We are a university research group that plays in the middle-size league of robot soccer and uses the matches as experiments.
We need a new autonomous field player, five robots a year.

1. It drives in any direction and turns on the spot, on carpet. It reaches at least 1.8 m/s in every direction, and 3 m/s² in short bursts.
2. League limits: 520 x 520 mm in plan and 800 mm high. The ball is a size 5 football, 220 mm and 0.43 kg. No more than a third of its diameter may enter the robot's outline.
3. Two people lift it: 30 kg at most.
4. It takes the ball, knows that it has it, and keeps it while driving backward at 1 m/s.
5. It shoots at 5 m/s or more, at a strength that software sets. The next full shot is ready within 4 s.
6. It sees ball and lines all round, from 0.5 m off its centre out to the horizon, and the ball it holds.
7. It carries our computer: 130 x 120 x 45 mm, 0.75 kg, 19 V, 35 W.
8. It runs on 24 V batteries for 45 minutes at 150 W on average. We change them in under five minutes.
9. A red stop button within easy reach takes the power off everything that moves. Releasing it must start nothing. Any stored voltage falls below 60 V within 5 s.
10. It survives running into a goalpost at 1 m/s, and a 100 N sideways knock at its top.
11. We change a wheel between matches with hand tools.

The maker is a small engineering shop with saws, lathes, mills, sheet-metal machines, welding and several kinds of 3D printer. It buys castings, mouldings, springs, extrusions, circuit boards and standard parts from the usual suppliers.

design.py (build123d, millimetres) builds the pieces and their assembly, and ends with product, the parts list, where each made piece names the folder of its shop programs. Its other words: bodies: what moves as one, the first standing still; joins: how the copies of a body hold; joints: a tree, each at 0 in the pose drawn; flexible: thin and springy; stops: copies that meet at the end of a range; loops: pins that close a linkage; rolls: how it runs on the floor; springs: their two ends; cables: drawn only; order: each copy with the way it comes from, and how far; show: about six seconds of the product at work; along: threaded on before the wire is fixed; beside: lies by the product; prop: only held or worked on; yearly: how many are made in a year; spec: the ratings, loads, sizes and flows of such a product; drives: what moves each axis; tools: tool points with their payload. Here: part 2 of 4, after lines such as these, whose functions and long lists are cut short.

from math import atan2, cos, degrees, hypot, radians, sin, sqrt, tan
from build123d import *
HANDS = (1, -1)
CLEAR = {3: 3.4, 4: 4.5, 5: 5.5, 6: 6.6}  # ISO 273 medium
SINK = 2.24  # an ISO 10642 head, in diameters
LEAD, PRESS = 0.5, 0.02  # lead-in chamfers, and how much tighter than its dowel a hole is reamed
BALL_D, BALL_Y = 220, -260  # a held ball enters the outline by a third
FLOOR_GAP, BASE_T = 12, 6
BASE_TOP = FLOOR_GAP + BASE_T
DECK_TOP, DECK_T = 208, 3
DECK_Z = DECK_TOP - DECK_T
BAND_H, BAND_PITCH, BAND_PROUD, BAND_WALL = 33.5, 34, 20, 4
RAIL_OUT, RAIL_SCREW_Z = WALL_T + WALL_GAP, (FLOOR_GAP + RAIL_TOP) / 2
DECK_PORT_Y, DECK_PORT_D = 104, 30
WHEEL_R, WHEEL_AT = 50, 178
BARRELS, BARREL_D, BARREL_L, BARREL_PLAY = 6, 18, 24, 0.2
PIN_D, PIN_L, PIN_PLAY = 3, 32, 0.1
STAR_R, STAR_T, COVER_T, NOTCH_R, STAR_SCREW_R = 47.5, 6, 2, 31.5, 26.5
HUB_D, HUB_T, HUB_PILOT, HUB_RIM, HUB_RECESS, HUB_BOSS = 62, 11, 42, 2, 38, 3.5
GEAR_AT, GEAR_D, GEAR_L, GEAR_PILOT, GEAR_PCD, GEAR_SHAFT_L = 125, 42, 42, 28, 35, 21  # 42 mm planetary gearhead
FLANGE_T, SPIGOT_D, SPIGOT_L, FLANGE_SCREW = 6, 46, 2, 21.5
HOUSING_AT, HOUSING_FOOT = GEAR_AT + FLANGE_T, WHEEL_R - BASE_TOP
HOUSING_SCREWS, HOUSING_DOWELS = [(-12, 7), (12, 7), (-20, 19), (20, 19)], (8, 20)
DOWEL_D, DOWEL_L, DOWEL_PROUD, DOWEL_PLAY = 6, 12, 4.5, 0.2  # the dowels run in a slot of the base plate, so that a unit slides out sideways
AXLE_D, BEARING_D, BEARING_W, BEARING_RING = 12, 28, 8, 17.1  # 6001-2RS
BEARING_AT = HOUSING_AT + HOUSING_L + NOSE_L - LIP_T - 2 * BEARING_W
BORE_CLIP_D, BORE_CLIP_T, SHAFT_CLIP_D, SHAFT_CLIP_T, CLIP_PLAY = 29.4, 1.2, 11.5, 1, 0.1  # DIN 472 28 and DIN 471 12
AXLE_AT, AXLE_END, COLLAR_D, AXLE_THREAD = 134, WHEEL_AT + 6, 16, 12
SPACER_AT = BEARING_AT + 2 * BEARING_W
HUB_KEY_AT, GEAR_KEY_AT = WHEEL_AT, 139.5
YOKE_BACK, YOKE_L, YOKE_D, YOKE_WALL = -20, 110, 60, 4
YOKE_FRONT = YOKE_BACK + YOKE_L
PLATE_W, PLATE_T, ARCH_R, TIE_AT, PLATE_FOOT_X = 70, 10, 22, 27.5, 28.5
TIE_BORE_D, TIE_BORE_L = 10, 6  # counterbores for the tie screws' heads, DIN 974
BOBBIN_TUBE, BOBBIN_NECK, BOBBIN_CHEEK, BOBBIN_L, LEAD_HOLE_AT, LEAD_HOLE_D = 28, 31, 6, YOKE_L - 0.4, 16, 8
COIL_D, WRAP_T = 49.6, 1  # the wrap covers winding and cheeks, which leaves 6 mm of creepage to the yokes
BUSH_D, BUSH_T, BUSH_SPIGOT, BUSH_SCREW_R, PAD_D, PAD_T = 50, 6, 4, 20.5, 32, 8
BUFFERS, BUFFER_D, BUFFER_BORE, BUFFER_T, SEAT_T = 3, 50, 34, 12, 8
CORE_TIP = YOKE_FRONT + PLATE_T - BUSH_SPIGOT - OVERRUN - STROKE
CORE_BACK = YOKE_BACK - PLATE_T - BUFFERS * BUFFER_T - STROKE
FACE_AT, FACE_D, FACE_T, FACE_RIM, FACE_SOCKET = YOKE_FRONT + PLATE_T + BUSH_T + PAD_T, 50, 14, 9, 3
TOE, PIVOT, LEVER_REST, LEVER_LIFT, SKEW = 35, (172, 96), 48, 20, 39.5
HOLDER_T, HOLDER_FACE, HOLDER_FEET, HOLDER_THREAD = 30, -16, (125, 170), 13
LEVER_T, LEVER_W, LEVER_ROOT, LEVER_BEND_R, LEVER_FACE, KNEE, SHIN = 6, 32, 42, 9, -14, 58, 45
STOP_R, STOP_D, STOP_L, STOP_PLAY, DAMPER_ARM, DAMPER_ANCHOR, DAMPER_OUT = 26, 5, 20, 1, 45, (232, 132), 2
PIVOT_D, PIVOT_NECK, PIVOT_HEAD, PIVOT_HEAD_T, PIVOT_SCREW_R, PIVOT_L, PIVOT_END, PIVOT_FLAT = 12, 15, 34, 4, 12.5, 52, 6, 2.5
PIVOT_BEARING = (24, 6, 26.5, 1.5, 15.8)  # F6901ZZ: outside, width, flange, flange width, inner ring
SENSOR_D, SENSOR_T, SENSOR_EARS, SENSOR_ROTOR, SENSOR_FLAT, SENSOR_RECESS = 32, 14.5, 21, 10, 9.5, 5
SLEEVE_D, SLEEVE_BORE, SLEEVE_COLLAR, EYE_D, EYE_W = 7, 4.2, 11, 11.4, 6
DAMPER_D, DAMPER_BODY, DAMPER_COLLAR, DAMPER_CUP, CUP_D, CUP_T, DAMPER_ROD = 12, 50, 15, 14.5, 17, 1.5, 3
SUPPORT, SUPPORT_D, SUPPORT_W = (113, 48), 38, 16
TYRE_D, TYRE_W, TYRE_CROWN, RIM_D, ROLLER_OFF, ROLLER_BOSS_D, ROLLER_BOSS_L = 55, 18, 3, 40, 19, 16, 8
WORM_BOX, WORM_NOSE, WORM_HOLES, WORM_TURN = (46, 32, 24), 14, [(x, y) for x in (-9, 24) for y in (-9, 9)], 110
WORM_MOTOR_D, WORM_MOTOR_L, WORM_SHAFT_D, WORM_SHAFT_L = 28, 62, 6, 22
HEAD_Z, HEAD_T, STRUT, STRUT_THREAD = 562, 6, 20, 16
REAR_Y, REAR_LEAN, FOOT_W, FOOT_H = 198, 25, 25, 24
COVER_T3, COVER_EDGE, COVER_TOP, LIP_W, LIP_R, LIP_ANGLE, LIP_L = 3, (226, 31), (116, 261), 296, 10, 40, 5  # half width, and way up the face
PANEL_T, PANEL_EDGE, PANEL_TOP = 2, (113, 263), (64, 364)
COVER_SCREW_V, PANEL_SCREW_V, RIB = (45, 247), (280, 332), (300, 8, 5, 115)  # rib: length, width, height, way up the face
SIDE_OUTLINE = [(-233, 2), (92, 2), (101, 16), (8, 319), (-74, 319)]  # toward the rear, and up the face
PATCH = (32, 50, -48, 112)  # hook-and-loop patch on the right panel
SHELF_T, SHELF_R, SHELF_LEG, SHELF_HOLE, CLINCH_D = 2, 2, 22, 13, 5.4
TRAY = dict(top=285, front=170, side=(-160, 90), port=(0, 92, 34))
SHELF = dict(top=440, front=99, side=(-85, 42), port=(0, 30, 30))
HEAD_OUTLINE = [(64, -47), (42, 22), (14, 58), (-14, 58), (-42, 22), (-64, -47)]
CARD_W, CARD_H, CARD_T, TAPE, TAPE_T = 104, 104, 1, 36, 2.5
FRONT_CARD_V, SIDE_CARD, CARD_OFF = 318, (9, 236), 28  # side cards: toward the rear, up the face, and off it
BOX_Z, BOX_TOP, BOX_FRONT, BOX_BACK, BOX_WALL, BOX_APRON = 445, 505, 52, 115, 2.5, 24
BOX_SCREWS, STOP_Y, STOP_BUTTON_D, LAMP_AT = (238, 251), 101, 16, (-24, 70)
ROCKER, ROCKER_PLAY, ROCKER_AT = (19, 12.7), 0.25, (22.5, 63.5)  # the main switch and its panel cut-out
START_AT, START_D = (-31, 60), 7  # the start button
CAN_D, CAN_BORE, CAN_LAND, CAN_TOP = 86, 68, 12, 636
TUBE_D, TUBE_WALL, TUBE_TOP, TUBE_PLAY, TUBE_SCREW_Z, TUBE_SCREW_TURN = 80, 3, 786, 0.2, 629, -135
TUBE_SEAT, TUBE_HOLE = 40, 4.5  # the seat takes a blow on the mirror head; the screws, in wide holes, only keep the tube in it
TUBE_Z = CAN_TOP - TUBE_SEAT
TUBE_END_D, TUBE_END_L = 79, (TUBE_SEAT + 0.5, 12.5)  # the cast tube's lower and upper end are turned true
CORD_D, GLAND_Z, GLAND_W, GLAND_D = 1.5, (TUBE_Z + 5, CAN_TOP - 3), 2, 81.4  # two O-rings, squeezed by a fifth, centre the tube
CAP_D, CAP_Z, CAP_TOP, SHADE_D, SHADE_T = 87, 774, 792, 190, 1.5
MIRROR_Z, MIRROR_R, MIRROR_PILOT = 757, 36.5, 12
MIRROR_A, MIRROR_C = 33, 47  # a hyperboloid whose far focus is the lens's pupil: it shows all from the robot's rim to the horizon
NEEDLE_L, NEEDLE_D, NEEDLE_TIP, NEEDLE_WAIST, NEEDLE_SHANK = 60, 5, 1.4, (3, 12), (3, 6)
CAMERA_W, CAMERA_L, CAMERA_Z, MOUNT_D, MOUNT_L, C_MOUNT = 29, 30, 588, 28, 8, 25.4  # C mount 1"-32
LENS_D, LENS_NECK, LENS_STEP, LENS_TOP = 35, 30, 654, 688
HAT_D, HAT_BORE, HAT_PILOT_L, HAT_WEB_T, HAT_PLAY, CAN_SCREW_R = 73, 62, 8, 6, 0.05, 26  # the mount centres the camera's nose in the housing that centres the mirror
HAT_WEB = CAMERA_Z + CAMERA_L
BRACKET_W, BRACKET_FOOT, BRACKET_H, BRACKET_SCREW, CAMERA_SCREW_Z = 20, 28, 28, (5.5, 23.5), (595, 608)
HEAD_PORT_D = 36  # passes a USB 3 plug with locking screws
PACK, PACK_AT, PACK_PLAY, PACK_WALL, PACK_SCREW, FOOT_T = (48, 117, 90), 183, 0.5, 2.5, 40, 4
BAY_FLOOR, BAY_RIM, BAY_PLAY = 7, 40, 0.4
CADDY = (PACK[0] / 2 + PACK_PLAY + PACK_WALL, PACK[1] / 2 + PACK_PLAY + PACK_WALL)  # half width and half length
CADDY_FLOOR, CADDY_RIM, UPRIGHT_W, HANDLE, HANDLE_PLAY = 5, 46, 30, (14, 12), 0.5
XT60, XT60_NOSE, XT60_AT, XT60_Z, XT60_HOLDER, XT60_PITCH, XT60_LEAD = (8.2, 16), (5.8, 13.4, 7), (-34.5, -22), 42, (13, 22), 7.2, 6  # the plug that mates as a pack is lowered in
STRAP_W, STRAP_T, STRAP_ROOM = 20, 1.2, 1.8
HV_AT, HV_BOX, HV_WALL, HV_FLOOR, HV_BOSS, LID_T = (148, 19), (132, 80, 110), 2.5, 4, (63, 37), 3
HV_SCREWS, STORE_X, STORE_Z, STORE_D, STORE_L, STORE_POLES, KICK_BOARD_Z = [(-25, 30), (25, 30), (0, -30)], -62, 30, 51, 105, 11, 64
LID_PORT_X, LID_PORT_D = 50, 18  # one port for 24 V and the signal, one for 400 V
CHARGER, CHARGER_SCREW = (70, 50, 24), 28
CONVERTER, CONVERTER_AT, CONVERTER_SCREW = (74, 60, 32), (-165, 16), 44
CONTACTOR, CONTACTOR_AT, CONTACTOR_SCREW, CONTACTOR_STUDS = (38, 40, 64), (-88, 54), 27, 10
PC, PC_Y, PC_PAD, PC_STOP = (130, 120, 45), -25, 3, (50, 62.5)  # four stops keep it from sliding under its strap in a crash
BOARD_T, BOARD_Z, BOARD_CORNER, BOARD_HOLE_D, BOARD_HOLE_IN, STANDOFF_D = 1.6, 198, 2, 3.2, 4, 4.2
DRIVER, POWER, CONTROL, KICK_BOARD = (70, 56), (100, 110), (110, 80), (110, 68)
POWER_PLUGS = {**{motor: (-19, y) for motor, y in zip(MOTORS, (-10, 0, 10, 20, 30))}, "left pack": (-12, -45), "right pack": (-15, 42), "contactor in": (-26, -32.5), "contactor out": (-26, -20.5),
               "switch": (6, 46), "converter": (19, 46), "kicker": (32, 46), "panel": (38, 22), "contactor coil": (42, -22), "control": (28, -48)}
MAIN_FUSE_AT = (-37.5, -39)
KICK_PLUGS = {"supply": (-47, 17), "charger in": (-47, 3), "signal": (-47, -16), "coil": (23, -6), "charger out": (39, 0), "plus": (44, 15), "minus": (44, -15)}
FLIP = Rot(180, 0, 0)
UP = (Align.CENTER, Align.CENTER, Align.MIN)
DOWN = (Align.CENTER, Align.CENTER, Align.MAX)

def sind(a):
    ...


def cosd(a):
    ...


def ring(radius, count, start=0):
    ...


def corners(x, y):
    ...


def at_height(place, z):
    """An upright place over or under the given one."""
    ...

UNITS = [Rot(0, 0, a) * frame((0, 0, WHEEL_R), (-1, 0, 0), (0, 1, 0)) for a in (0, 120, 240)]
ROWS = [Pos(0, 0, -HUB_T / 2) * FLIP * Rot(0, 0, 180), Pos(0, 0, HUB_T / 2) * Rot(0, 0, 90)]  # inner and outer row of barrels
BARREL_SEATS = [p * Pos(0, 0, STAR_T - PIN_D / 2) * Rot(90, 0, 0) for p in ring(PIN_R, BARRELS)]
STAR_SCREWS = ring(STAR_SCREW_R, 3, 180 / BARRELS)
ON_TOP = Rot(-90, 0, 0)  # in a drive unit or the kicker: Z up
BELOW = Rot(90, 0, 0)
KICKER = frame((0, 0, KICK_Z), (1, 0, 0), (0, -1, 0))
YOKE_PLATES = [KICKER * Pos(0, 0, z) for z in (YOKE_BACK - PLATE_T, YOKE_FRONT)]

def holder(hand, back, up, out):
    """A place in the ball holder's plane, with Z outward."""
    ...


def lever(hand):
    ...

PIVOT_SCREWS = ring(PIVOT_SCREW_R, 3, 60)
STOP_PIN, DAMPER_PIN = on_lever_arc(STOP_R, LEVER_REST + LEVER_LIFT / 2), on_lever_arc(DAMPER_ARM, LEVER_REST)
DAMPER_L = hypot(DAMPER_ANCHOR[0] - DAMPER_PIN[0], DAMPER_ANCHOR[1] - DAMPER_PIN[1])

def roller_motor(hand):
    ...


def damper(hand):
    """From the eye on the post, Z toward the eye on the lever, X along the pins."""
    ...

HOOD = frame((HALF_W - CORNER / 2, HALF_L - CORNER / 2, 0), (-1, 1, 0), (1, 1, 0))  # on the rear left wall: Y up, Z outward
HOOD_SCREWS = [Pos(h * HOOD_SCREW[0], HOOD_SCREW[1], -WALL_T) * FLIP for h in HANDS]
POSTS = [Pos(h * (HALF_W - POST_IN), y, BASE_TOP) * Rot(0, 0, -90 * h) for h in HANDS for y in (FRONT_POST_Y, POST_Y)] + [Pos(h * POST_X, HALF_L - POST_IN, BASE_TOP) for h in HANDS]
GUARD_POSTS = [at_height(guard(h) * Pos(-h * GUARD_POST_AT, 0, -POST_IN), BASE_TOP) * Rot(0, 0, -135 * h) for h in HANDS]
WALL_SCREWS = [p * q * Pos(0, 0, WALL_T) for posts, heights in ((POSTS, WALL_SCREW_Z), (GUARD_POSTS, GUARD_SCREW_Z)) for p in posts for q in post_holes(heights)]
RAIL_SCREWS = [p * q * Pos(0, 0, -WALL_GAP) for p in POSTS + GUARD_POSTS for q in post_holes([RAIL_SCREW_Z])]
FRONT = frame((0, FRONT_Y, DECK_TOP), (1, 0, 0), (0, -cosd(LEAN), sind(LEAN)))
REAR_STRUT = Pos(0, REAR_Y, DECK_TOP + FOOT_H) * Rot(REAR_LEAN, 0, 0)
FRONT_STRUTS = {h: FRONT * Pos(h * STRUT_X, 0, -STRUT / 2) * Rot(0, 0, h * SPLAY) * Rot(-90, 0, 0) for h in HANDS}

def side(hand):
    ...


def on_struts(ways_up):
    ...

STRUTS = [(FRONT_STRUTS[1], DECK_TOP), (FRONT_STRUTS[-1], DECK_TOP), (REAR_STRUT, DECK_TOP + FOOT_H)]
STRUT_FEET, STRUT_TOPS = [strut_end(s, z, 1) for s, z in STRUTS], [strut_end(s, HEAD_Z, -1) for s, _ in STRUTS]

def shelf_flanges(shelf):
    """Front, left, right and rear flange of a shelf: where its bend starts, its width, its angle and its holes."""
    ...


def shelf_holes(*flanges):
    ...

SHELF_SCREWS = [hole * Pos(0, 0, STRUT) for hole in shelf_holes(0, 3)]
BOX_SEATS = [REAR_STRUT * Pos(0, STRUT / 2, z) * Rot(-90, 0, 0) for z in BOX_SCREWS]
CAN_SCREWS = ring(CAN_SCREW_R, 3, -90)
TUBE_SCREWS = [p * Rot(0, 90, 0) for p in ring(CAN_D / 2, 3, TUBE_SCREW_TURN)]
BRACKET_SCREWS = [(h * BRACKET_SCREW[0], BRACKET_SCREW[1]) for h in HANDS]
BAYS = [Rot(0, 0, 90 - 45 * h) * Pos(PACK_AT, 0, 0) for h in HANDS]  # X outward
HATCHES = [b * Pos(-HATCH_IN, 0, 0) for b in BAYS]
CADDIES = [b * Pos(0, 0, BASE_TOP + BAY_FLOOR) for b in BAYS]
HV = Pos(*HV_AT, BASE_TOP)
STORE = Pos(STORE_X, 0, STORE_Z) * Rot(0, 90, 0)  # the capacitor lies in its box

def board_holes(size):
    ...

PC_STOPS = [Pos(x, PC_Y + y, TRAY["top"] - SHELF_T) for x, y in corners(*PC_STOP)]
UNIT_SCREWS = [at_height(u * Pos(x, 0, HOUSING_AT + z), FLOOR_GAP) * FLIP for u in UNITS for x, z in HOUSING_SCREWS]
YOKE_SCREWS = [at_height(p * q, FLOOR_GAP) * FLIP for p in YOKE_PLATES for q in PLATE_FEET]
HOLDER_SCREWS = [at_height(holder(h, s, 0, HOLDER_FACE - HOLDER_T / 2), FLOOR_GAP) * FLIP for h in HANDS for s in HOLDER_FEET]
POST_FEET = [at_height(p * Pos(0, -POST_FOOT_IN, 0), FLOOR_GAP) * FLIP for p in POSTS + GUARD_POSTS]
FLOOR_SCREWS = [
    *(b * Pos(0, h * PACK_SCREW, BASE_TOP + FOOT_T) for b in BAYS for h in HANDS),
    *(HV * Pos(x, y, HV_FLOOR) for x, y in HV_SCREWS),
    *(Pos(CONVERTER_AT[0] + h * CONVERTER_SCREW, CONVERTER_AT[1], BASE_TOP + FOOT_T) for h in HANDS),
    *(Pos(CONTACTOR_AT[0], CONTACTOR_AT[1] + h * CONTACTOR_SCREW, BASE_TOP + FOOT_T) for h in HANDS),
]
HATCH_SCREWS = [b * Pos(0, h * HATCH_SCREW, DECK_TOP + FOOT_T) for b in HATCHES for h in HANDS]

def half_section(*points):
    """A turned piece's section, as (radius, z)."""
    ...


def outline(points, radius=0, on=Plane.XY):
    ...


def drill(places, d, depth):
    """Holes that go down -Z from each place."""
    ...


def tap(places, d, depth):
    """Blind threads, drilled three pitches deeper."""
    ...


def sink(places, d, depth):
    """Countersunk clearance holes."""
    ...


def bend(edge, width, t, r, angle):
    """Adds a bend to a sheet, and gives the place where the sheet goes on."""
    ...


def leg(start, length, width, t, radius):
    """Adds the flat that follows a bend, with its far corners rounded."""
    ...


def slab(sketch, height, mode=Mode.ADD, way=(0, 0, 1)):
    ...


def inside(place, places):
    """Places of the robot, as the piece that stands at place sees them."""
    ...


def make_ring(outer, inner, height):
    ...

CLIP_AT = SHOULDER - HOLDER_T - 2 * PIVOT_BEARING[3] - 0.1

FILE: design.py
def make_pivot_bearing_outer():
    outer, width, flange, lip, inner = PIVOT_BEARING
    with BuildPart() as part:
        revolve(half_section((inner / 2 + 0.1, lip), (flange / 2, lip), (flange / 2, 0), (outer / 2, 0), (outer / 2, lip - width), (inner / 2 + 0.1, lip - width)), Axis.Z)
    return part.part


def make_lever_sensor():
    with BuildPart() as part:
        Cylinder(SENSOR_D / 2, SENSOR_T, align=UP)
        with BuildSketch():
            SlotCenterToCenter(2 * SENSOR_EARS, 8, rotation=90)
        extrude(amount=3)
        drill([FLIP], PIVOT_BEARING[2] + 1, SENSOR_RECESS)
        drill([FLIP], SENSOR_ROTOR + 0.1, SENSOR_T)
        drill([Pos(0, h * SENSOR_EARS, 3) for h in HANDS], CLEAR[3], 3)
    return part.part


def make_sensor_rotor():
    with BuildPart() as part:
        add(make_ring(SENSOR_ROTOR, PIVOT_END, 9))
        with Locations((PIVOT_FLAT + 0.5, 0, 0)):
            Box(1, 4, 9, align=UP)
    return part.part


def make_sleeve(collar, journal):
    """A screw clamps it to its plate; an eye or wheel runs on the journal."""
    r, end = SLEEVE_D / 2, collar + journal + 0.2
    with BuildPart() as part:
        revolve(half_section((SLEEVE_BORE / 2, 0), (SLEEVE_COLLAR / 2, 0), (SLEEVE_COLLAR / 2, collar), (r, collar), (r, end - 0.3), (r - 0.3, end), (SLEEVE_BORE / 2, end)), Axis.Z)
    return part.part


LEVER_SLEEVE, POST_SLEEVE, WHEEL_SLEEVE = (DAMPER_OUT - LEVER_FACE - LEVER_T - EYE_W / 2 - 0.1, EYE_W), (DAMPER_OUT - HOLDER_FACE - EYE_W / 2 - 0.1, EYE_W), (1.5, SUPPORT_W)


def make_lever_sleeve():
    return make_sleeve(*LEVER_SLEEVE)


def make_post_sleeve():
    return make_sleeve(*POST_SLEEVE)


def make_wheel_sleeve():
    return make_sleeve(*WHEEL_SLEEVE)


def make_damper_body():
    with BuildPart() as part:
        revolve(half_section((0, 4), (2.5, 4), (2.5, 7), (DAMPER_D / 2, 8), (DAMPER_D / 2, DAMPER_COLLAR - 3), (CUP_D / 2, DAMPER_COLLAR - 3), (CUP_D / 2, DAMPER_COLLAR),
                             (DAMPER_D / 2, DAMPER_COLLAR), (DAMPER_D / 2, DAMPER_BODY), (0, DAMPER_BODY)), Axis.Z)
        Cylinder(EYE_D / 2, EYE_W, rotation=(0, 90, 0))
        Cylinder(SLEEVE_D / 2 + 0.05, EYE_W, rotation=(0, 90, 0), mode=Mode.SUBTRACT)
        drill([Pos(0, 0, DAMPER_BODY)], DAMPER_ROD + 0.1, DAMPER_BODY - 10)
    return part.part


def make_damper_rod():
    """From its eye, toward -Z."""
    with BuildPart() as part:
        Cylinder(DAMPER_ROD / 2, 62, align=DOWN)
        Cylinder(2.9, DAMPER_CUP, align=DOWN)
        Cylinder(EYE_D / 2, EYE_W, rotation=(0, 90, 0))
        Cylinder(SLEEVE_D / 2 + 0.05, EYE_W, rotation=(0, 90, 0), mode=Mode.SUBTRACT)
    return part.part


def make_spring_cup():
    with BuildPart() as part:
        add(make_ring(CUP_D, DAMPER_ROD, CUP_T))
        Box(CUP_D, DAMPER_ROD - 0.3, CUP_T, align=(Align.MIN, Align.CENTER, Align.MIN), mode=Mode.SUBTRACT)
    return part.part


def make_support_wheel():
    with BuildPart() as part:
        Cylinder(SUPPORT_D / 2 - 3, SUPPORT_W - 2)
        Cylinder(7, SUPPORT_W)
        with Locations(*(p * Pos(0, 0, z) * Rot(90, 0, 0) for z, start in ((-3.8, 0), (3.8, 30)) for p in ring(SUPPORT_D / 2 - 4, 6, start))):
            Cylinder(3.6, 8)
        Cylinder(SLEEVE_D / 2 + 0.05, SUPPORT_W, mode=Mode.SUBTRACT)
    return part.part


def make_roller_motor():
    """Gearbox, motor and encoder, from the mounting face on the output's axis."""
    length, width, height = WORM_BOX
    with BuildPart() as part:
        slab(outline([(x + length / 2 - WORM_NOSE, y) for x, y in corners(length / 2, width / 2)], 3), height)
        with Locations(Pos(length - WORM_NOSE, 0, WORM_MOTOR_D / 2 + 0.5) * Rot(0, 90, 0)):
            Cylinder(WORM_MOTOR_D / 2, WORM_MOTOR_L - 10, align=UP)
            Cylinder(WORM_MOTOR_D / 2 - 1.5, WORM_MOTOR_L, align=UP)
        Cylinder(5, 2, align=DOWN)
        drill([Pos(0, 0, -2) * FLIP], WORM_SHAFT_D + 0.1, 20)
        drill([Pos(x, y, 0) * FLIP for x, y in WORM_HOLES], 3, 8)
    return part.part


def make_roller_motor_shaft():
    with BuildPart() as part:
        with Locations((0, 0, -WORM_SHAFT_L)):
            Cylinder(WORM_SHAFT_D / 2, WORM_SHAFT_L + 18, align=UP)
        with Locations((-WORM_SHAFT_D / 2, 0, -WORM_SHAFT_L)):
            Box(1, WORM_SHAFT_D, WORM_SHAFT_L - 5, align=UP, mode=Mode.SUBTRACT)
    return part.part


ROLLER_SCREW = Pos(-ROLLER_BOSS_D / 2, 0, (TYRE_W + ROLLER_BOSS_L) / 2) * Rot(0, -90, 0)


def make_roller_hub():
    z, bore, rim, boss = TYRE_W / 2, WORM_SHAFT_D / 2 + 0.01, RIM_D / 2 - 0.05, ROLLER_BOSS_D / 2
    with BuildPart() as part:
        revolve(half_section((bore, 0), (rim - 4, 0), (rim - 4, -z), (rim - LEAD, -z), (rim, LEAD - z), (rim, z), (boss, z), (boss, z + ROLLER_BOSS_L - LEAD),
                             (boss - LEAD, z + ROLLER_BOSS_L), (bore + 0.3, z + ROLLER_BOSS_L), (bore, z + ROLLER_BOSS_L - 0.3)), Axis.Z)
        drill([ROLLER_SCREW], 4, boss)
    return part.part


def make_roller_tyre():
    z, r = TYRE_W / 2, TYRE_D / 2
    with BuildPart() as part:
        with BuildSketch(Plane.XZ):
            with BuildLine():
                ThreePointArc((r - TYRE_CROWN, -z), (r, 0), (r - TYRE_CROWN, z))
                Polyline((r - TYRE_CROWN, z), (RIM_D / 2, z), (RIM_D / 2, -z), (r - TYRE_CROWN, -z))
            make_face()
        revolve(axis=Axis.Z)
    return part.part


# ---- Tower

def make_strut(k, threads):
    """Square bar with level ends; threads: where panels or the switch box are screwed to it."""
    place, bottom = STRUTS[k]
    with BuildPart() as part:
        with Locations((0, 0, -STRUT)):
            Box(STRUT, STRUT, 450, align=UP)
        for z, keep in ((bottom, Keep.TOP), (HEAD_Z, Keep.BOTTOM)):
            split(bisect_by=Plane(place.inverse() * Pos(0, 0, z)), keep=keep)
        tap(inside(place, [STRUT_FEET[k], STRUT_TOPS[k]]), 6, STRUT_THREAD)
        sink(inside(place, SHELF_SCREWS[k::3]), 4, STRUT)
        tap(inside(place, threads), 4, 9)
    return part.part


def make_left_strut():
    return make_strut(0, [FRONT * p for p in on_struts(COVER_SCREW_V + PANEL_SCREW_V)[0::2]])


def make_right_strut():
    return make_strut(1, [FRONT * p for p in on_struts(COVER_SCREW_V + PANEL_SCREW_V)[1::2]])


def make_rear_strut():
    return make_strut(2, BOX_SEATS)


def make_strut_foot():
    with BuildPart() as part:
        Box(FOOT_W, FOOT_W, FOOT_H, align=UP)
        drill([Pos(0, STRUT_FEET[2].position.Y - REAR_Y, FOOT_H)], CLEAR[6], FOOT_H)
    return part.part


def make_shelf(shelf):
    here = Pos(0, 0, shelf["top"] - SHELF_T)
    flanges = [(here.inverse() * edge, width, angle, inside(here, holes)) for edge, width, angle, holes in shelf_flanges(shelf)]
    ends = [(flanges[k][0] * Pos(0, way * flanges[k][1] / 2, 0)).position for k in (0, 1, 3, 2) for way in (-1, 1)]
    with BuildPart() as part:
        slab(outline([(p.X, p.Y) for p in ends]), SHELF_T)
        for edge, width, angle, holes in flanges:
            leg(bend(edge, width, SHELF_T, SHELF_R, angle), SHELF_LEG, width, SHELF_T, 3)
            drill(holes, CLINCH_D, SHELF_T)
        drill([Pos(*shelf["port"][:2], SHELF_T)], shelf["port"][2], SHELF_T)
    return part.part


def make_computer_tray():
    with BuildPart() as part:
        add(make_shelf(TRAY))
        with BuildSketch():
            with Locations(*((h * (PC[0] + STRAP_T + 2) / 2, PC_Y) for h in HANDS)):
                SlotCenterToCenter(STRAP_W + 1, STRAP_T + 2, rotation=90)
        extrude(amount=SHELF_T, mode=Mode.SUBTRACT)
        drill([at_height(p, SHELF_T) for p in PC_STOPS], STANDOFF_D, SHELF_T)
    return part.part


def make_tower_shelf():
    return make_shelf(SHELF)


def make_head_plate():
    with BuildPart() as part:
        slab(outline(HEAD_OUTLINE, 6), HEAD_T)
        sink([at_height(p, HEAD_T) for p in STRUT_TOPS], 6, HEAD_T)
        drill([at_height(p, HEAD_T) for p in CAN_SCREWS], 4, HEAD_T)
        drill([Pos(0, 0, HEAD_T)], HEAD_PORT_D, HEAD_T)
    return part.part


def trapezium(edge, top):
    return outline([(-edge[0], edge[1]), edge, top, (-top[0], top[1])], 2)


def make_front_cover():
    with BuildPart() as part:
        slab(trapezium(COVER_EDGE, COVER_TOP), COVER_T3)
        leg(bend(Pos(0, COVER_EDGE[1], 0) * Rot(0, 0, -90), LIP_W, COVER_T3, LIP_R, -LIP_ANGLE), LIP_L, LIP_W, COVER_T3, 2)
        drill([p * Pos(0, 0, COVER_T3) for p in on_struts(COVER_SCREW_V)], 5, COVER_T3)
    return part.part


def make_cover_rib():
    with BuildPart() as part:
        slab(outline(corners(RIB[0] / 2, RIB[1] / 2), 2), RIB[2])
    return part.part


def make_top_panel():
    with BuildPart() as part:
        slab(trapezium(PANEL_EDGE, PANEL_TOP), PANEL_T)
        drill([p * Pos(0, 0, PANEL_T) for p in on_struts(PANEL_SCREW_V)], 5, PANEL_T)
    return part.part


def make_side_panel():
    """Drawn for the left side; turned over, it serves on the right."""
    with BuildPart() as part:
        slab(outline(SIDE_OUTLINE, 2), PANEL_T)
        drill([p * Pos(0, 0, PANEL_T) for p in inside(side(1), shelf_holes(1))], 5, PANEL_T)
    return part.part


def make_pad(length, width, t, radius=3):
    with BuildPart() as part:
        slab(outline(corners(length / 2, width / 2), radius), t)
    return part.part


def make_number_card():
    return make_pad(CARD_W, CARD_H, CARD_T, 1)


def make_switch_box():
    """A saddle on the rear strut. Its top carries stop and start button, main switch and lamp, and its flanks the side cards."""
    with BuildPart() as part:
        for wall, mode in ((0, Mode.ADD), (BOX_WALL, Mode.SUBTRACT)):
            with BuildPart(mode=mode):
                slab(outline([(-100, BOX_FRONT - wall), (100, BOX_FRONT - wall), (100, BOX_BACK - wall), (-100, BOX_BACK - wall)], on=Plane.XY.offset(BOX_Z - wall)), BOX_TOP - BOX_Z)
                for h in HANDS:
                    split(bisect_by=Plane(side(h)).offset(CARD_OFF - wall), keep=Keep.BOTTOM)
        with Locations((0, BOX_BACK, BOX_Z)):
            Box(36, 2 * BOX_WALL, BOX_TOP - BOX_Z - BOX_APRON, align=UP, mode=Mode.SUBTRACT)
        with BuildPart():  # the web that lies on the strut
            with Locations(REAR_STRUT * Pos(0, STRUT / 2 + 1.5, sum(BOX_SCREWS) / 2)):
                Box(100, 3, 28)
            for h in HANDS:
                split(bisect_by=Plane(side(h)).offset(CARD_OFF - 1), keep=Keep.BOTTOM)
        with Locations(REAR_STRUT * Pos(0, -STRUT, BOX_SCREWS[0])):
            Box(STRUT + 1, 3 * STRUT, 200, mode=Mode.SUBTRACT)
        drill([p * Pos(0, 0, 3) for p in BOX_SEATS], CLEAR[4], 3)
        drill([Pos(0, STOP_Y, BOX_TOP)], STOP_BUTTON_D + 0.3, BOX_WALL)
        with Locations((*ROCKER_AT, BOX_TOP)):
            Box(*(size + ROCKER_PLAY for size in ROCKER), BOX_WALL, align=DOWN, mode=Mode.SUBTRACT)
        drill([Pos(*LAMP_AT, BOX_TOP)], 5.2, BOX_WALL)
        drill([Pos(*START_AT, BOX_TOP)], START_D + 0.3, BOX_WALL)
    return part.part


def make_stop_button():
    with BuildPart() as part:
        revolve(half_section((0, -20), (STOP_BUTTON_D / 2, -20), (STOP_BUTTON_D / 2, 0), (10, 0), (10, 5), (6, 5), (6, 9), (12, 10), (12, 15), (9, 18), (0, 19)), Axis.Z)
    return part.part


def make_start_button():
    """From the shoulder that bears under the panel."""
    with BuildPart() as part:
        revolve(half_section((0, -10), (4.75, -10), (4.75, 0), (START_D / 2, 0), (START_D / 2, 6), (2, 6), (2, 10), (0, 10)), Axis.Z)
        with Locations((-2, 0, -10), (2, 0, -10)):
            Box(0.6, 2, 5, align=DOWN)
    return part.part


def make_start_nut():
    with BuildPart() as part:
        slab(hexagon(10), 2)
        drill([FLIP], START_D, 2)
    return part.part


def make_main_switch():
    with BuildPart() as part:
        Box(*ROCKER, 11, align=DOWN)
        Box(21, 15, 2, align=UP)
        extrude(outline([(-8.3, 2), (8.3, 2), (8.3, 5.1), (-8.3, 3)], on=Plane.XZ), 5, both=True)
        with Locations((-3.5, 0, -11), (3.5, 0, -11)):
            Box(0.8, 4.8, 6.1, align=DOWN)
    return part.part


def make_lamp():
    with BuildPart() as part:
        revolve(half_section((0, 0), (2.9, 0), (2.9, 1), (2.5, 1), (2.5, 6.1), (1.8, 7.9), (0, 8.6)), Axis.Z)
        Box(3, 0.5, 4, align=DOWN)
    return part.part


# ---- Vision head

def make_camera_housing():
    z = HEAD_Z + HEAD_T
    r, bore, seat, floor, top = CAN_D / 2, CAN_BORE / 2, (TUBE_END_D + TUBE_PLAY) / 2, TUBE_Z - z, CAN_TOP - z
    with BuildPart() as part:
        revolve(half_section((bore + 1, 0), (r, 0), (r, top - LEAD), (r - LEAD, top), (seat + LEAD, top), (seat, top - LEAD), (seat, floor),
                             (bore + LEAD, floor), (bore, floor - LEAD), (bore, floor - CAN_LAND), (bore + 1, floor - CAN_LAND)), Axis.Z)
        with Locations(*((0, 0, gland - z) for gland in GLAND_Z)):
            Cylinder(GLAND_D / 2, GLAND_W, mode=Mode.SUBTRACT)
        drill([Pos(0, 0, TUBE_SCREW_Z - z) * p for p in TUBE_SCREWS], 3, 4.5)
    return part.part


def make_camera_mount():
    """A hat that stands in the housing's bore. Three long screws, driven from above, draw it and the housing down on the head plate."""
    r, pilot, bore, nose, web = HAT_D / 2, (CAN_BORE - HAT_PLAY) / 2, HAT_BORE / 2, (MOUNT_D + HAT_PLAY) / 2, HAT_WEB - TUBE_Z
    top = web + HAT_WEB_T
    with BuildPart() as part:
        revolve(half_section((bore, -HAT_PILOT_L), (pilot - LEAD, -HAT_PILOT_L), (pilot, LEAD - HAT_PILOT_L), (pilot, 0), (r, 0), (r, top - LEAD), (r - LEAD, top),
                             (nose, top), (nose, web + LEAD), (nose + LEAD, web), (bore, web)), Axis.Z)
        drill([at_height(p, top) for p in CAN_SCREWS], CLEAR[4], HAT_WEB_T)
        drill([Pos(x, y, top) for x, y in BRACKET_SCREWS], 3, HAT_WEB_T)
    return part.part


def make_clear_tube():
    r, end, length = TUBE_D / 2, TUBE_END_D / 2, TUBE_TOP - TUBE_Z
    lower, upper = ([(r - TUBE_WALL, 0), (end - LEAD, 0), (end, 3 * LEAD), (end, turned), (r, turned)] for turned in TUBE_END_L)
    with BuildPart() as part:
        revolve(half_section(*lower, *((u, length - z) for u, z in reversed(upper))), Axis.Z)
        drill([Pos(0, 0, TUBE_SCREW_Z - TUBE_Z) * p for p in TUBE_SCREWS], TUBE_HOLE, 8)
    return part.part


def make_mirror_holder():
    r, seat, floor, top = CAP_D / 2, (TUBE_END_D + TUBE_PLAY) / 2, TUBE_TOP - CAP_Z, CAP_TOP - CAP_Z
    with BuildPart() as part:
        revolve(half_section((seat + LEAD, 0), (r - LEAD, 0), (r, LEAD), (r, top - LEAD), (r - LEAD, top), (MIRROR_PILOT / 2, top), (MIRROR_PILOT / 2, floor), (seat, floor), (seat, LEAD)), Axis.Z)
    return part.part


def mirror_rise(r):
    return MIRROR_A * (sqrt(1 + r**2 / (MIRROR_C**2 - MIRROR_A**2)) - 1)


def make_mirror():
    curve = [(r, mirror_rise(r)) for r in (NEEDLE_D / 2 + (MIRROR_R - NEEDLE_D / 2) * k / 17 for k in range(18))]
    back, top, pilot = TUBE_TOP - MIRROR_Z, CAP_TOP - MIRROR_Z - 0.5, MIRROR_PILOT / 2 - 0.02
    with BuildPart() as part:
        with BuildSketch(Plane.XZ):
            with BuildLine():
                Spline(*curve)
                Polyline(curve[-1], (MIRROR_R, back), (pilot, back), (pilot, top - LEAD), (pilot - LEAD, top), (0, top), (0, curve[0][1]), curve[0])
            make_face()
        revolve(axis=Axis.Z)
        tap([Pos(0, 0, top)], 5, 11)
        drill([FLIP], NEEDLE_SHANK[0] + 0.1, NEEDLE_SHANK[1] + 1)
    return part.part


def make_needle():
    with BuildPart() as part:
        revolve(half_section((0, -NEEDLE_L), (NEEDLE_TIP / 2, -NEEDLE_L), (NEEDLE_WAIST[0] / 2, -NEEDLE_WAIST[1]), (NEEDLE_D / 2, 0), (NEEDLE_SHANK[0] / 2, 0), (NEEDLE_SHANK[0] / 2, NEEDLE_SHANK[1]), (0, NEEDLE_SHANK[1])), Axis.Z)
    return part.part


def make_shade():
    return make_ring(SHADE_D, CLEAR[5], SHADE_T)


def make_camera_bracket():
    """It holds the camera's face up against the mount, under which it hangs foot upward."""
    start = CAMERA_W / 2 + SHELF_T + SHELF_R
    with BuildPart() as part:
        leg(Pos(0, start, 0) * Rot(0, 0, 90), BRACKET_FOOT - start, BRACKET_W, SHELF_T, 3)
        leg(bend(Pos(0, start, 0) * Rot(0, 0, -90), BRACKET_W, SHELF_T, SHELF_R, 90), BRACKET_H - SHELF_T - SHELF_R, BRACKET_W, SHELF_T, 3)
        drill([Pos(x, y, SHELF_T) for x, y in BRACKET_SCREWS], CLEAR[3], SHELF_T)
        drill([Pos(0, CAMERA_W / 2, HAT_WEB - z) * BELOW for z in CAMERA_SCREW_Z], CLEAR[3], SHELF_T)
    return part.part


def make_camera():
    with BuildPart() as part:
        slab(outline(corners(CAMERA_W / 2, CAMERA_W / 2), 2), CAMERA_L)
        Cylinder(MOUNT_D / 2, CAMERA_L + MOUNT_L, align=UP)
        Box(12, 6, 3, align=DOWN)
        drill([Pos(0, 0, CAMERA_L + MOUNT_L)], C_MOUNT, 5)
        drill([Pos(0, CAMERA_W / 2, z - CAMERA_Z) * Rot(-90, 0, 0) for z in CAMERA_SCREW_Z], 3, 5.5)
    return part.part


def make_lens():
    z = CAMERA_Z + CAMERA_L + MOUNT_L
    step, top, r = LENS_STEP - z, LENS_TOP - z, LENS_D / 2
    with BuildPart() as part:
        revolve(half_section((0, -4), (C_MOUNT / 2, -4), (C_MOUNT / 2, 0), (LENS_NECK / 2, 0), (LENS_NECK / 2, step - 3), (r, step), (r, step + 12), (r - 0.6, step + 12), (r - 0.6, step + 15),
                             (r, step + 15), (r, top), (r - 2, top), (r - 4, top - 4), (0, top - 2)), Axis.Z)
    return part.part


# ---- Electrics

def make_board(size, *wide_holes):
    """wide_holes, as (spot, diameter), take soldered leads and pegs."""
    with BuildPart() as part:
        slab(outline(corners(size[0] / 2, size[1] / 2), BOARD_CORNER), BOARD_T)
        drill([Pos(x, y, BOARD_T) for x, y in board_holes(size)], BOARD_HOLE_D, BOARD_T)
        for spot, d in wide_holes:
            drill([Pos(*spot, BOARD_T)], d, BOARD_T)
    return part.part


def make_driver_board():
    return make_board(DRIVER)


def make_power_board():
    return make_board(POWER, (MAIN_FUSE_AT, 2.4), *((POWER_PLUGS[lead], 3.75) for lead in ("contactor in", "contactor out")))


def make_control_board():
    return make_board(CONTROL)


def make_kicker_board():
    return make_board(KICK_BOARD, *((KICK_PLUGS[lead], 3) for lead in ("plus", "minus")))


def lead_slot(top):
    """Passes both solder cups of an XT60 and their 4 mm2 wires"""
    with BuildSketch(mode=Mode.PRIVATE) as slot:
        with Locations(XT60_AT):
            SlotCenterToCenter(XT60_PITCH, XT60_LEAD, rotation=90)
    slab(slot.sketch, top, Mode.SUBTRACT)


def make_battery_tray():
    """It guides the caddy down on to the socket in its pillar."""
    x, y = CADDY[0] + BAY_PLAY, CADDY[1] + BAY_PLAY
    with BuildPart() as part:
        slab(outline(corners(x + PACK_WALL, y + PACK_WALL), 7), BAY_RIM)
        slab(outline(corners(x, y), 4.5, Plane.XY.offset(BAY_FLOOR)), BAY_RIM, Mode.SUBTRACT)
        chamfer(part.faces().sort_by(Axis.Z)[-1].inner_wires()[0].edges(), 1.5)
        with Locations((*XT60_AT, 0)):
            Box(XT60_HOLDER[0] - 1, XT60_HOLDER[1], BAY_RIM - 2, align=UP)
            Box(XT60_HOLDER[0], XT60_PITCH + XT60_LEAD, XT60_Z - XT60[1] - 3, align=(Align.MAX, Align.CENTER, Align.MIN), mode=Mode.SUBTRACT)
        with Locations((*XT60_AT, XT60_Z)):
            Box(XT60[0] + 0.2, XT60[1] + 0.2, XT60[1], align=DOWN, mode=Mode.SUBTRACT)
        lead_slot(XT60_Z)
        drill([Pos(0, h * PACK_SCREW, BAY_FLOOR) for h in HANDS], 9, BAY_FLOOR - FOOT_T)
        drill([Pos(0, h * PACK_SCREW, FOOT_T) for h in HANDS], CLEAR[4], FOOT_T)
    return part.part


def make_battery_caddy():
    """The pack is strapped into it on the bench. Its handle stands in the deck's opening, and its lug carries the pack's plug."""
    x, y = CADDY
    top, plug = DECK_TOP + FOOT_T - HANDLE_PLAY - BASE_TOP - BAY_FLOOR, XT60_Z - BAY_FLOOR
    with BuildPart() as part:
        slab(outline(corners(x, y), 5), CADDY_RIM)
        chamfer(part.edges().group_by(Axis.Z)[0], 1.5)
        extrude(outline([(-UPRIGHT_W / 2, CADDY_RIM), (UPRIGHT_W / 2, CADDY_RIM), (HANDLE[0] / 2, top), (-HANDLE[0] / 2, top)], on=Plane.XZ), y, both=True)
        slab(outline(corners(x - PACK_WALL, y - PACK_WALL), 2.5, Plane.XY.offset(CADDY_FLOOR)), top, Mode.SUBTRACT)
        with BuildSketch(Plane.XZ):
            with Locations((0, top - HANDLE[1] / 2)):
                RectangleRounded(*HANDLE, 4)
        extrude(amount=y, both=True)
        with Locations((XT60_AT[0] - XT60_HOLDER[0] / 2, XT60_AT[1], CADDY_RIM)):
            Box(XT60_HOLDER[0] / 2 - XT60_AT[0] - x + 1, XT60_HOLDER[1], CADDY_RIM - plug - 1, align=(Align.MIN, Align.CENTER, Align.MAX))
        with Locations((*XT60_AT, plug)):
            Box(XT60[0] + 0.2, XT60[1] + 0.2, XT60[1] / 2, align=UP, mode=Mode.SUBTRACT)
        lead_slot(CADDY_RIM)
        Box(2 * x, STRAP_W + 1, STRAP_ROOM, align=UP, mode=Mode.SUBTRACT)
        with Locations(*((h * (PACK[0] / 2 + 2), 0, 0) for h in HANDS)):
            Box(4, STRAP_W + 1, CADDY_RIM, align=UP, mode=Mode.SUBTRACT)
    return part.part


def make_pack_plug():
    with BuildPart() as part:
        Box(*XT60, XT60[1] / 2, align=UP)
        Box(*XT60_NOSE, align=DOWN)
    return part.part


def make_bay_socket():
    with BuildPart() as part:
        Box(*XT60, XT60[1], align=DOWN)
        Box(*(size + 0.2 for size in XT60_NOSE), align=DOWN, mode=Mode.SUBTRACT)
    return part.part


def make_strap(points):
    """A closed band round the given section."""
    with BuildPart() as part:
        with BuildSketch(Plane.XZ):
            shape = Polygon(*points, *((-x, z) for x, z in reversed(points)), align=None)
            offset(amount=STRAP_T)
            add(shape, mode=Mode.SUBTRACT)
        extrude(amount=STRAP_W / 2, both=True)
    return part.part


def make_case(size, radius=3):
    return make_pad(*size, radius)


def make_computer():
    with BuildPart() as part:
        add(make_case(PC, 10))
        with Locations(*((x, PC[1] / 2, 16) for x in (-36, -12, 12, 36))):  # sockets
            Box(13, 6, 6, mode=Mode.SUBTRACT)
        with Locations(*((x, -PC[1] / 2, PC[2] / 2) for x in range(-42, 43, 7))):  # vents
            Box(3, 4, 26, mode=Mode.SUBTRACT)
    return part.part

def make_computer_pad():
    return make_pad(PC[0] - 4, PC[1] - 4, PC_PAD, 8)


def make_capacitor_box():
    """The capacitor lies in a trough, and the kicker board stands over it on four bosses."""
    x, y, height = HV_BOX[0] / 2, HV_BOX[1] / 2, HV_BOX[2]
    bosses = board_holes(KICK_BOARD)
    with BuildPart() as part:
        slab(outline(corners(x, y), 3), height)
        slab(outline(corners(x - HV_WALL, y - HV_WALL), 1, Plane.XY.offset(HV_FLOOR)), height, Mode.SUBTRACT)
        with Locations(*corners(*HV_BOSS)):
            Cylinder(4, height, align=UP)
        with Locations((STORE_X + STORE_L / 2, 0)):
            Box(STORE_L - 20, STORE_D - 1, 18, align=UP)
        with Locations(STORE):
            Cylinder(STORE_D / 2 + 0.2, STORE_L, align=UP, mode=Mode.SUBTRACT)
        with Locations(*bosses):
            Cylinder(3.5, KICK_BOARD_Z, align=UP)
        with Locations(*corners(bosses[2][0], y - 5)):
            Box(HV_WALL, 6, KICK_BOARD_Z - 3, align=UP)
        drill([Pos(u, v, KICK_BOARD_Z) for u, v in bosses] + [Pos(u, v, height) for u, v in corners(*HV_BOSS)], 2.3, 9.5)
        drill([Pos(u, v, HV_FLOOR) for u, v in HV_SCREWS], CLEAR[4], HV_FLOOR)
    return part.part


def make_capacitor_lid():
    """Clear, so that the charge lamp shows before the box is opened."""
    with BuildPart() as part:
        slab(outline(corners(HV_BOSS[0] + 4.5, HV_BOSS[1] + 4.5), 4.5), LID_T)
        drill([Pos(x, y, LID_T) for x, y in corners(*HV_BOSS) + [(h * CHARGER_SCREW, 0) for h in HANDS]], CLEAR[3], LID_T)
        drill([Pos(h * LID_PORT_X, 0, LID_T) for h in HANDS], LID_PORT_D, LID_T)
    return part.part


def make_capacitor():
    with BuildPart() as part:
        Cylinder(STORE_D / 2, STORE_L, align=UP)
        with Locations(*((0, h * STORE_POLES) for h in HANDS)):
            Cylinder(5, STORE_L + 5, align=UP)
    return part.part


def make_charger():
    with BuildPart() as part:
        add(make_case(CHARGER))
        drill([Pos(h * CHARGER_SCREW, 0, 0) * FLIP for h in HANDS], 3, 7)
    return part.part


def make_converter():
    length, width, height = CONVERTER
    with BuildPart() as part:
        add(make_case(CONVERTER))
        add(make_pad(2 * CONVERTER_SCREW + 14, 20, FOOT_T))
        with Locations(*((0, y, height) for y in range(-24, 25, 8))):  # fins
            Box(length, 4, 6, align=DOWN, mode=Mode.SUBTRACT)
        drill([Pos(h * CONVERTER_SCREW, 0, FOOT_T) for h in HANDS], CLEAR[4], FOOT_T)
    return part.part


def make_contactor():
    with BuildPart() as part:
        add(make_case(CONTACTOR))
        add(make_pad(20, 2 * CONTACTOR_SCREW + 12, FOOT_T))
        with Locations(*((0, h * CONTACTOR_STUDS, CONTACTOR[2]) for h in HANDS)):
            Cylinder(3, 12, align=UP)
        drill([Pos(0, h * CONTACTOR_SCREW, FOOT_T) for h in HANDS], CLEAR[4], FOOT_T)
    return part.part


def make_grommet(hole, t):
    r = hole / 2
    with BuildPart() as part:
        revolve(half_section((r - 1.5, -1.5), (r + 2, -1.5), (r + 2, 0), (r, 0), (r, t), (r + 2, t), (r + 2, t + 1.5), (r - 1.5, t + 1.5)), Axis.Z)
    return part.part


def make_ball():
    with BuildPart() as part:
        Sphere(BALL_D / 2)
        Sphere(BALL_D / 2 - 3, mode=Mode.SUBTRACT)
    return part.part


# ---- Standard fasteners

def hexagon(across, z=0):
    return outline([(across / sqrt(3) * cosd(a), across / sqrt(3) * sind(a)) for a in range(0, 360, 60)], on=Plane.XY.offset(z))


def make_screw(kind, d, length):
    r, tip = d / 2, d / 8
    head, top, key = {
        "cap": ([(r, 0), (0.75 * d + 0.5, 0), (0.75 * d + 0.5, d)], d, d - 1),
        "button": ([(r, 0), (0.95 * d if d < 6 else 5.25, 0), (0.87 * d, 0.2 * d), (0.4 * d, 0.55 * d)], 0.55 * d, 0.62 * d),
        "flat": ([(r, -(SINK - 1) * r), (SINK * r, 0)], 0, 0.62 * d),
        "pan": ([(r, 0), (2.8, 0), (2.8, 1.1), (1.6, 2.4)], 2.4, 1.8),
        "set": ([(r, 0)], 0, r),
    }[kind]
    with BuildPart() as part:
        revolve(half_section((0, -length), (r - tip, -length), (r, tip - length), *head, (0, top)), Axis.Z)
        slab(hexagon(key, top), 0.4 * d, Mode.SUBTRACT, (0, 0, -1))
    return part.part


def make_dowel(d, length):
    with BuildPart() as part:
        Cylinder(d / 2, length, align=UP)
        chamfer(part.edges().filter_by(GeomType.CIRCLE), d / 10)
    return part.part


def make_o_ring(bore, cord):
    with BuildPart() as part:
        Torus((bore + cord) / 2, cord / 2)
    return part.part


def make_clinch_nut():
    with BuildPart() as part:
        revolve(half_section((2, -0.9), (CLINCH_D / 2, -0.9), (CLINCH_D / 2, 0), (3.95, 0), (3.95, 2), (2, 2)), Axis.Z)
    return part.part


# ---- Where each copy stands

def in_units(*places):
    return [unit * p for unit in UNITS for p in places]


def in_rows(*places):
    return in_units(*(Pos(0, 0, WHEEL_AT) * row * p for row in ROWS for p in places))


def on_kicker(*ways_forward):
    return [KICKER * Pos(0, 0, z) for z in ways_forward]


def on_levers(*places):
    return [lever(h) * p for h in HANDS for p in places]


def sleeve_ends(hand):
    """Where washer and screw close the sleeves on the lever, at the damper's anchor and in the support wheel."""
    return [holder(hand, *spot, face + sum(sleeve) + 0.2) for spot, face, sleeve in ((DAMPER_PIN, LEVER_FACE + LEVER_T, LEVER_SLEEVE), (DAMPER_ANCHOR, HOLDER_FACE, POST_SLEEVE), (SUPPORT, HOLDER_FACE, WHEEL_SLEEVE))]


SENSORS = [holder(h, *PIVOT, HOLDER_FACE - HOLDER_T) * FLIP for h in HANDS]
PIVOT_SEATS = [p for h, sensor in zip(HANDS, SENSORS) for p in (holder(h, *PIVOT, HOLDER_FACE), sensor)]
ROLLERS = [lever(h) * roller_motor(h) * Pos(0, 0, -LEVER_T - ROLLER_OFF) for h in HANDS]
PANEL_SCREWS = [*(FRONT * p * Pos(0, 0, t) for ways, t in ((COVER_SCREW_V, COVER_T3), (PANEL_SCREW_V, PANEL_T)) for p in on_struts(ways)), *(p * Pos(0, 0, PANEL_T) for p in shelf_holes(1, 2))]
CARDS = [FRONT * Pos(0, FRONT_CARD_V, PANEL_T), *(side(h) * Pos(h * SIDE_CARD[0], SIDE_CARD[1], CARD_OFF) for h in HANDS)]
PACK_LOOP = [(PACK[0] / 2, STRAP_ROOM), (PACK[0] / 2, CADDY_FLOOR + PACK[2])]
PACK_PLUGS = [b * Pos(*XT60_AT, BASE_TOP + XT60_Z) for b in BAYS]
BANDS = [Pos(0, 0, FLOOR_GAP + (k + 0.5) * BAND_PITCH) for k in (0, 1)]
OVER = Rot(0, 180, 0)  # turns a piece of the left side over for the right

AT = {
    # Base
    "Base plate": [Pos(0, 0, FLOOR_GAP)],
    "Deck post": POSTS,
    "Guard post": GUARD_POSTS,
    "Post screw": POST_FEET,
    "Deck": [Pos(0, 0, DECK_Z)],
    "Deck screw": [at_height(p, DECK_TOP) for p in POSTS],
    "Deck grommet": [Pos(0, DECK_PORT_Y, DECK_Z)],
    "Rear rail": [Location()],
    "Side rail": [Location(), Pos(0, 0, 2 * RAIL_SCREW_Z) * OVER],
    "Rail screw": RAIL_SCREWS,
    "Rear wall": [Location()],
    "Wall cover": [HOOD],
    "Wall cover screw": [HOOD * p for p in HOOD_SCREWS],
    "Left wall": [Location()],
    "Right wall": [Location()],
    "Wall screw": WALL_SCREWS,
    "Bumper": BANDS,
    "Side bumper": BANDS + [p * OVER for p in BANDS],
    "Battery hatch": [b * Pos(0, 0, DECK_TOP) for b in HATCHES],
    "Hatch nut": [at_height(p, DECK_Z) * FLIP for p in HATCH_SCREWS],
    "Hatch screw": HATCH_SCREWS,
    # Drive units
    "Drive housing": in_units(Pos(0, 0, HOUSING_AT)),
    "Housing dowel": in_units(*(Pos(0, DOWEL_L - DOWEL_PROUD - HOUSING_FOOT, HOUSING_AT + z) * BELOW for z in HOUSING_DOWELS)),
    "Housing screw": UNIT_SCREWS,
    "Wheel bearing outer": in_units(*(Pos(0, 0, BEARING_AT + k * BEARING_W) for k in (0, 1))),
    "Wheel bearing inner": in_units(*(Pos(0, 0, BEARING_AT + k * BEARING_W) for k in (0, 1))),
    "Bore circlip": in_units(Pos(0, 0, BEARING_AT - BORE_CLIP_T)),
    "Axle": in_units(Pos(0, 0, AXLE_AT)),
    "Axle spacer": in_units(Pos(0, 0, SPACER_AT)),
    "Key": in_units(Pos(0, 0, HUB_KEY_AT)),
    "Motor flange": in_units(Pos(0, 0, GEAR_AT)),
    "Wheel motor": in_units(Pos(0, 0, GEAR_AT)),
    "Wheel motor shaft": in_units(Pos(0, 0, GEAR_AT)),
    "Gearhead screw": in_units(*(p * Pos(0, 0, HOUSING_AT + SPIGOT_L) for p in ring(GEAR_PCD / 2, 4))),
    "Flange screw": in_units(*(Pos(x, y, GEAR_AT) * FLIP for x, y in corners(FLANGE_SCREW, FLANGE_SCREW))),
    "Wheel hub": in_units(Pos(0, 0, WHEEL_AT)),
    "Wheel star": in_rows(Location()),
    "Wheel cover": in_rows(Pos(0, 0, STAR_T)),
    "Barrel": in_rows(*BARREL_SEATS),
    "Barrel pin": in_rows(*(p * Pos(0, 0, -PIN_L / 2) for p in BARREL_SEATS)),
    "Barrel washer": in_rows(*(p * end * Pos(0, 0, (BARREL_L + BARREL_PLAY) / 2) for p in BARREL_SEATS for end in (Location(), FLIP))),
    "Star screw": in_rows(*(p * Pos(0, 0, STAR_T + COVER_T) for p in STAR_SCREWS)),
    "Axle washer": in_units(Pos(0, 0, WHEEL_AT + HUB_T / 2 + HUB_BOSS)),
    "Axle screw, thread lock": in_units(Pos(0, 0, WHEEL_AT + HUB_T / 2 + HUB_BOSS + 1.5)),
    # Kicker
    "Rear yoke": YOKE_PLATES[:1],
    "Front yoke": YOKE_PLATES[1:],
    "Yoke tube": on_kicker(YOKE_BACK),
    "Bobbin": on_kicker(YOKE_BACK),
    "Kicker coil": on_kicker(YOKE_BACK + BOBBIN_CHEEK),
    "Coil wrap": on_kicker(YOKE_BACK),
    "Lead sleeve": [KICKER * Pos(0, COIL_D / 2 + 0.5, YOKE_BACK + LEAD_HOLE_AT) * ON_TOP],
    "Tie screw": [KICKER * Pos(x, y, YOKE_FRONT + PLATE_T - TIE_BORE_L) for x, y in corners(TIE_AT, TIE_AT)],
    "Yoke screw": YOKE_SCREWS,
    "Front bush": on_kicker(YOKE_FRONT + PLATE_T),
    "Bush screw": [KICKER * p * Pos(0, 0, FACE_AT - PAD_T) for p in ring(BUSH_SCREW_R, 4)],
    "Stop pad": on_kicker(FACE_AT - PAD_T),
    "Buffer ring": on_kicker(*(YOKE_BACK - PLATE_T - (k + 1) * BUFFER_T for k in range(BUFFERS))),
    "Plunger core": on_kicker(CORE_BACK),
    "Plunger stud": on_kicker(CORE_TIP - 15),
    "Kick rod": on_kicker(CORE_TIP),
    "Kick face": on_kicker(FACE_AT),
    "Kick face screw": on_kicker(FACE_AT + FACE_T),
    "Spring seat": on_kicker(CORE_BACK - SEAT_T),
    "Seat screw, thread lock": [p * FLIP for p in on_kicker(CORE_BACK - SEAT_T)],
    "Return spring": on_kicker(CORE_BACK),
    # Ball holders
    "Holder post": [holder(1, 0, 0, HOLDER_FACE - HOLDER_T), holder(-1, 0, 0, HOLDER_FACE) * FLIP],
    "Holder screw": HOLDER_SCREWS,
    "Pivot bearing outer": PIVOT_SEATS,
    "Pivot bearing inner": [p * Pos(0, 0, PIVOT_BEARING[3] - PIVOT_BEARING[1]) for p in PIVOT_SEATS],
    "Stop pin": [holder(h, *STOP_PIN, LEVER_FACE + LEVER_T - STOP_L) for h in HANDS],
    "Left lever": [lever(1)],
    "Right lever": [lever(-1)],
    "Pivot shaft": on_levers(Pos(0, 0, LEVER_T)),
    "Pivot screw": on_levers(*(p * Pos(0, 0, LEVER_T + PIVOT_HEAD_T) for p in PIVOT_SCREWS)),
    "Pivot clip": on_levers(Pos(0, 0, LEVER_T + CLIP_AT - SHAFT_CLIP_T)),
    "Lever potentiometer": SENSORS,
    "Potentiometer rotor": on_levers(Pos(0, 0, LEVER_T - PIVOT_L + 0.1)),
    "Potentiometer screw": [p * Pos(0, h * SENSOR_EARS, 3) for p in SENSORS for h in HANDS],
    "Roller motor": [lever(h) * roller_motor(h) for h in HANDS],
    "Roller motor shaft": [lever(h) * roller_motor(h) for h in HANDS],
    "Roller motor screw": [lever(h) * roller_motor(h) * Pos(x, y, -LEVER_T) * FLIP for h in HANDS for x, y in WORM_HOLES],
    "Roller hub": ROLLERS,
    "Roller tyre": ROLLERS,
    "Roller set screw": [p * ROLLER_SCREW * Pos(0, 0, -0.5) for p in ROLLERS],
    "Lever sleeve": on_levers(Pos(DAMPER_ARM, 0, LEVER_T)),
    "Post sleeve": [holder(h, *DAMPER_ANCHOR, HOLDER_FACE) for h in HANDS],
    "Wheel sleeve": [holder(h, *SUPPORT, HOLDER_FACE) for h in HANDS],
    "Sleeve washer": [p for h in HANDS for p in sleeve_ends(h)],
    "Lever sleeve screw": [sleeve_ends(h)[0] * Pos(0, 0, 0.8) for h in HANDS],
    "Post sleeve screw": [p * Pos(0, 0, 0.8) for h in HANDS for p in sleeve_ends(h)[1:]],
    "Damper body": [damper(h) for h in HANDS],
    "Damper rod": [damper(h) * Pos(0, 0, DAMPER_L) for h in HANDS],
    "Spring cup": [damper(h) * Pos(0, 0, DAMPER_L - DAMPER_CUP - CUP_T) for h in HANDS],
    "Damper spring": [damper(h) * Pos(0, 0, DAMPER_COLLAR) for h in HANDS],
    "Support wheel": [holder(h, *SUPPORT, HOLDER_FACE + WHEEL_SLEEVE[0] + SUPPORT_W / 2 + 0.1) for h in HANDS],
    # Tower
    "Left strut": [FRONT_STRUTS[1]],
    "Right strut": [FRONT_STRUTS[-1]],
    "Rear strut": [REAR_STRUT],
    "Strut foot": [Pos(0, REAR_Y, DECK_TOP)],
    "Strut screw": [at_height(p, DECK_Z) * FLIP for p in STRUT_FEET[:2]],
    "Foot screw": [at_height(STRUT_FEET[2], DECK_Z) * FLIP],
    "Computer tray": [Pos(0, 0, TRAY["top"] - SHELF_T)],
    "Tower shelf": [Pos(0, 0, SHELF["top"] - SHELF_T)],
    "Clinch nut": [p * Pos(0, 0, -SHELF_T) * FLIP for p in shelf_holes(0, 1, 2, 3)],
    "Tray grommet": [Pos(*TRAY["port"][:2], TRAY["top"] - SHELF_T)],
    "Shelf grommet": [Pos(*SHELF["port"][:2], SHELF["top"] - SHELF_T)],
    "Shelf screw": SHELF_SCREWS,
    "Head plate": [Pos(0, 0, HEAD_Z)],
    "Head grommet": [Pos(0, 0, HEAD_Z)],
    "Head screw": [p * Pos(0, 0, HEAD_T) for p in STRUT_TOPS],
    "Front cover": [FRONT],
    "Cover rib": [FRONT * Pos(0, RIB[3], COVER_T3)],
    "Top panel": [FRONT],
    "Side panel": [side(1), side(-1) * Pos(0, 0, PANEL_T) * Rot(0, 180, 0)],
    "Panel screw": PANEL_SCREWS,
    "Side patch": [side(-1) * Pos(-PATCH[2], PATCH[3], PANEL_T)],
    "Switch box": [Location()],
    "Switch box screw": [p * Pos(0, 0, 3) for p in BOX_SEATS],
    "Stop button": [Pos(0, STOP_Y, BOX_TOP)],
    "Button nut": [Pos(0, STOP_Y, BOX_TOP - BOX_WALL) * FLIP],
    "Start button": [Pos(*START_AT, BOX_TOP - BOX_WALL)],
    "Start nut": [Pos(*START_AT, BOX_TOP)],
    "Main switch": [Pos(*ROCKER_AT, BOX_TOP)],
    "Status lamp": [Pos(*LAMP_AT, BOX_TOP - BOX_WALL - 1)],
    "Card tape": CARDS,
    "Number card": [p * Pos(0, 0, TAPE_T) for p in CARDS],
    # Vision head
    "Camera mount": [Pos(0, 0, TUBE_Z)],
    "Camera bracket": [Pos(0, 0, HAT_WEB) * OVER],
    "Bracket screw": [Pos(x, y, HAT_WEB - SHELF_T) * FLIP for x, y in BRACKET_SCREWS],
    "Camera": [Pos(0, 0, CAMERA_Z)],
    "Camera screw": [Pos(0, CAMERA_W / 2 + SHELF_T, z) * Rot(-90, 0, 0) for z in CAMERA_SCREW_Z],
    "Lens": [Pos(0, 0, CAMERA_Z + CAMERA_L + MOUNT_L)],
    "Camera housing": [Pos(0, 0, HEAD_Z + HEAD_T)],
    "Camera housing screw": [at_height(p, HAT_WEB + HAT_WEB_T) for p in CAN_SCREWS],
    "Clear tube": [Pos(0, 0, TUBE_Z)],
    "Tube O-ring": [Pos(0, 0, z) for z in GLAND_Z],
    "Tube screw": [Pos(0, 0, TUBE_SCREW_Z) * p for p in TUBE_SCREWS],
    "Mirror holder": [Pos(0, 0, CAP_Z)],
    "Mirror": [Pos(0, 0, MIRROR_Z)],
    "Needle": [Pos(0, 0, MIRROR_Z + mirror_rise(NEEDLE_D / 2))],
    "Shade": [Pos(0, 0, CAP_TOP)],
    "Shade washer": [Pos(0, 0, CAP_TOP + SHADE_T)],
    "Mirror screw": [Pos(0, 0, CAP_TOP + SHADE_T + 1.5)],
    # Electrics
    "Battery tray": [b * Pos(0, 0, BASE_TOP) for b in BAYS],
    "Bay socket": PACK_PLUGS,
    "Battery caddy": CADDIES,
    "Pack plug": PACK_PLUGS,
    "Battery": [p * Pos(0, 0, CADDY_FLOOR) for p in CADDIES],
    "Battery strap": CADDIES,
    "Floor screw": FLOOR_SCREWS,
    "Capacitor box": [HV],
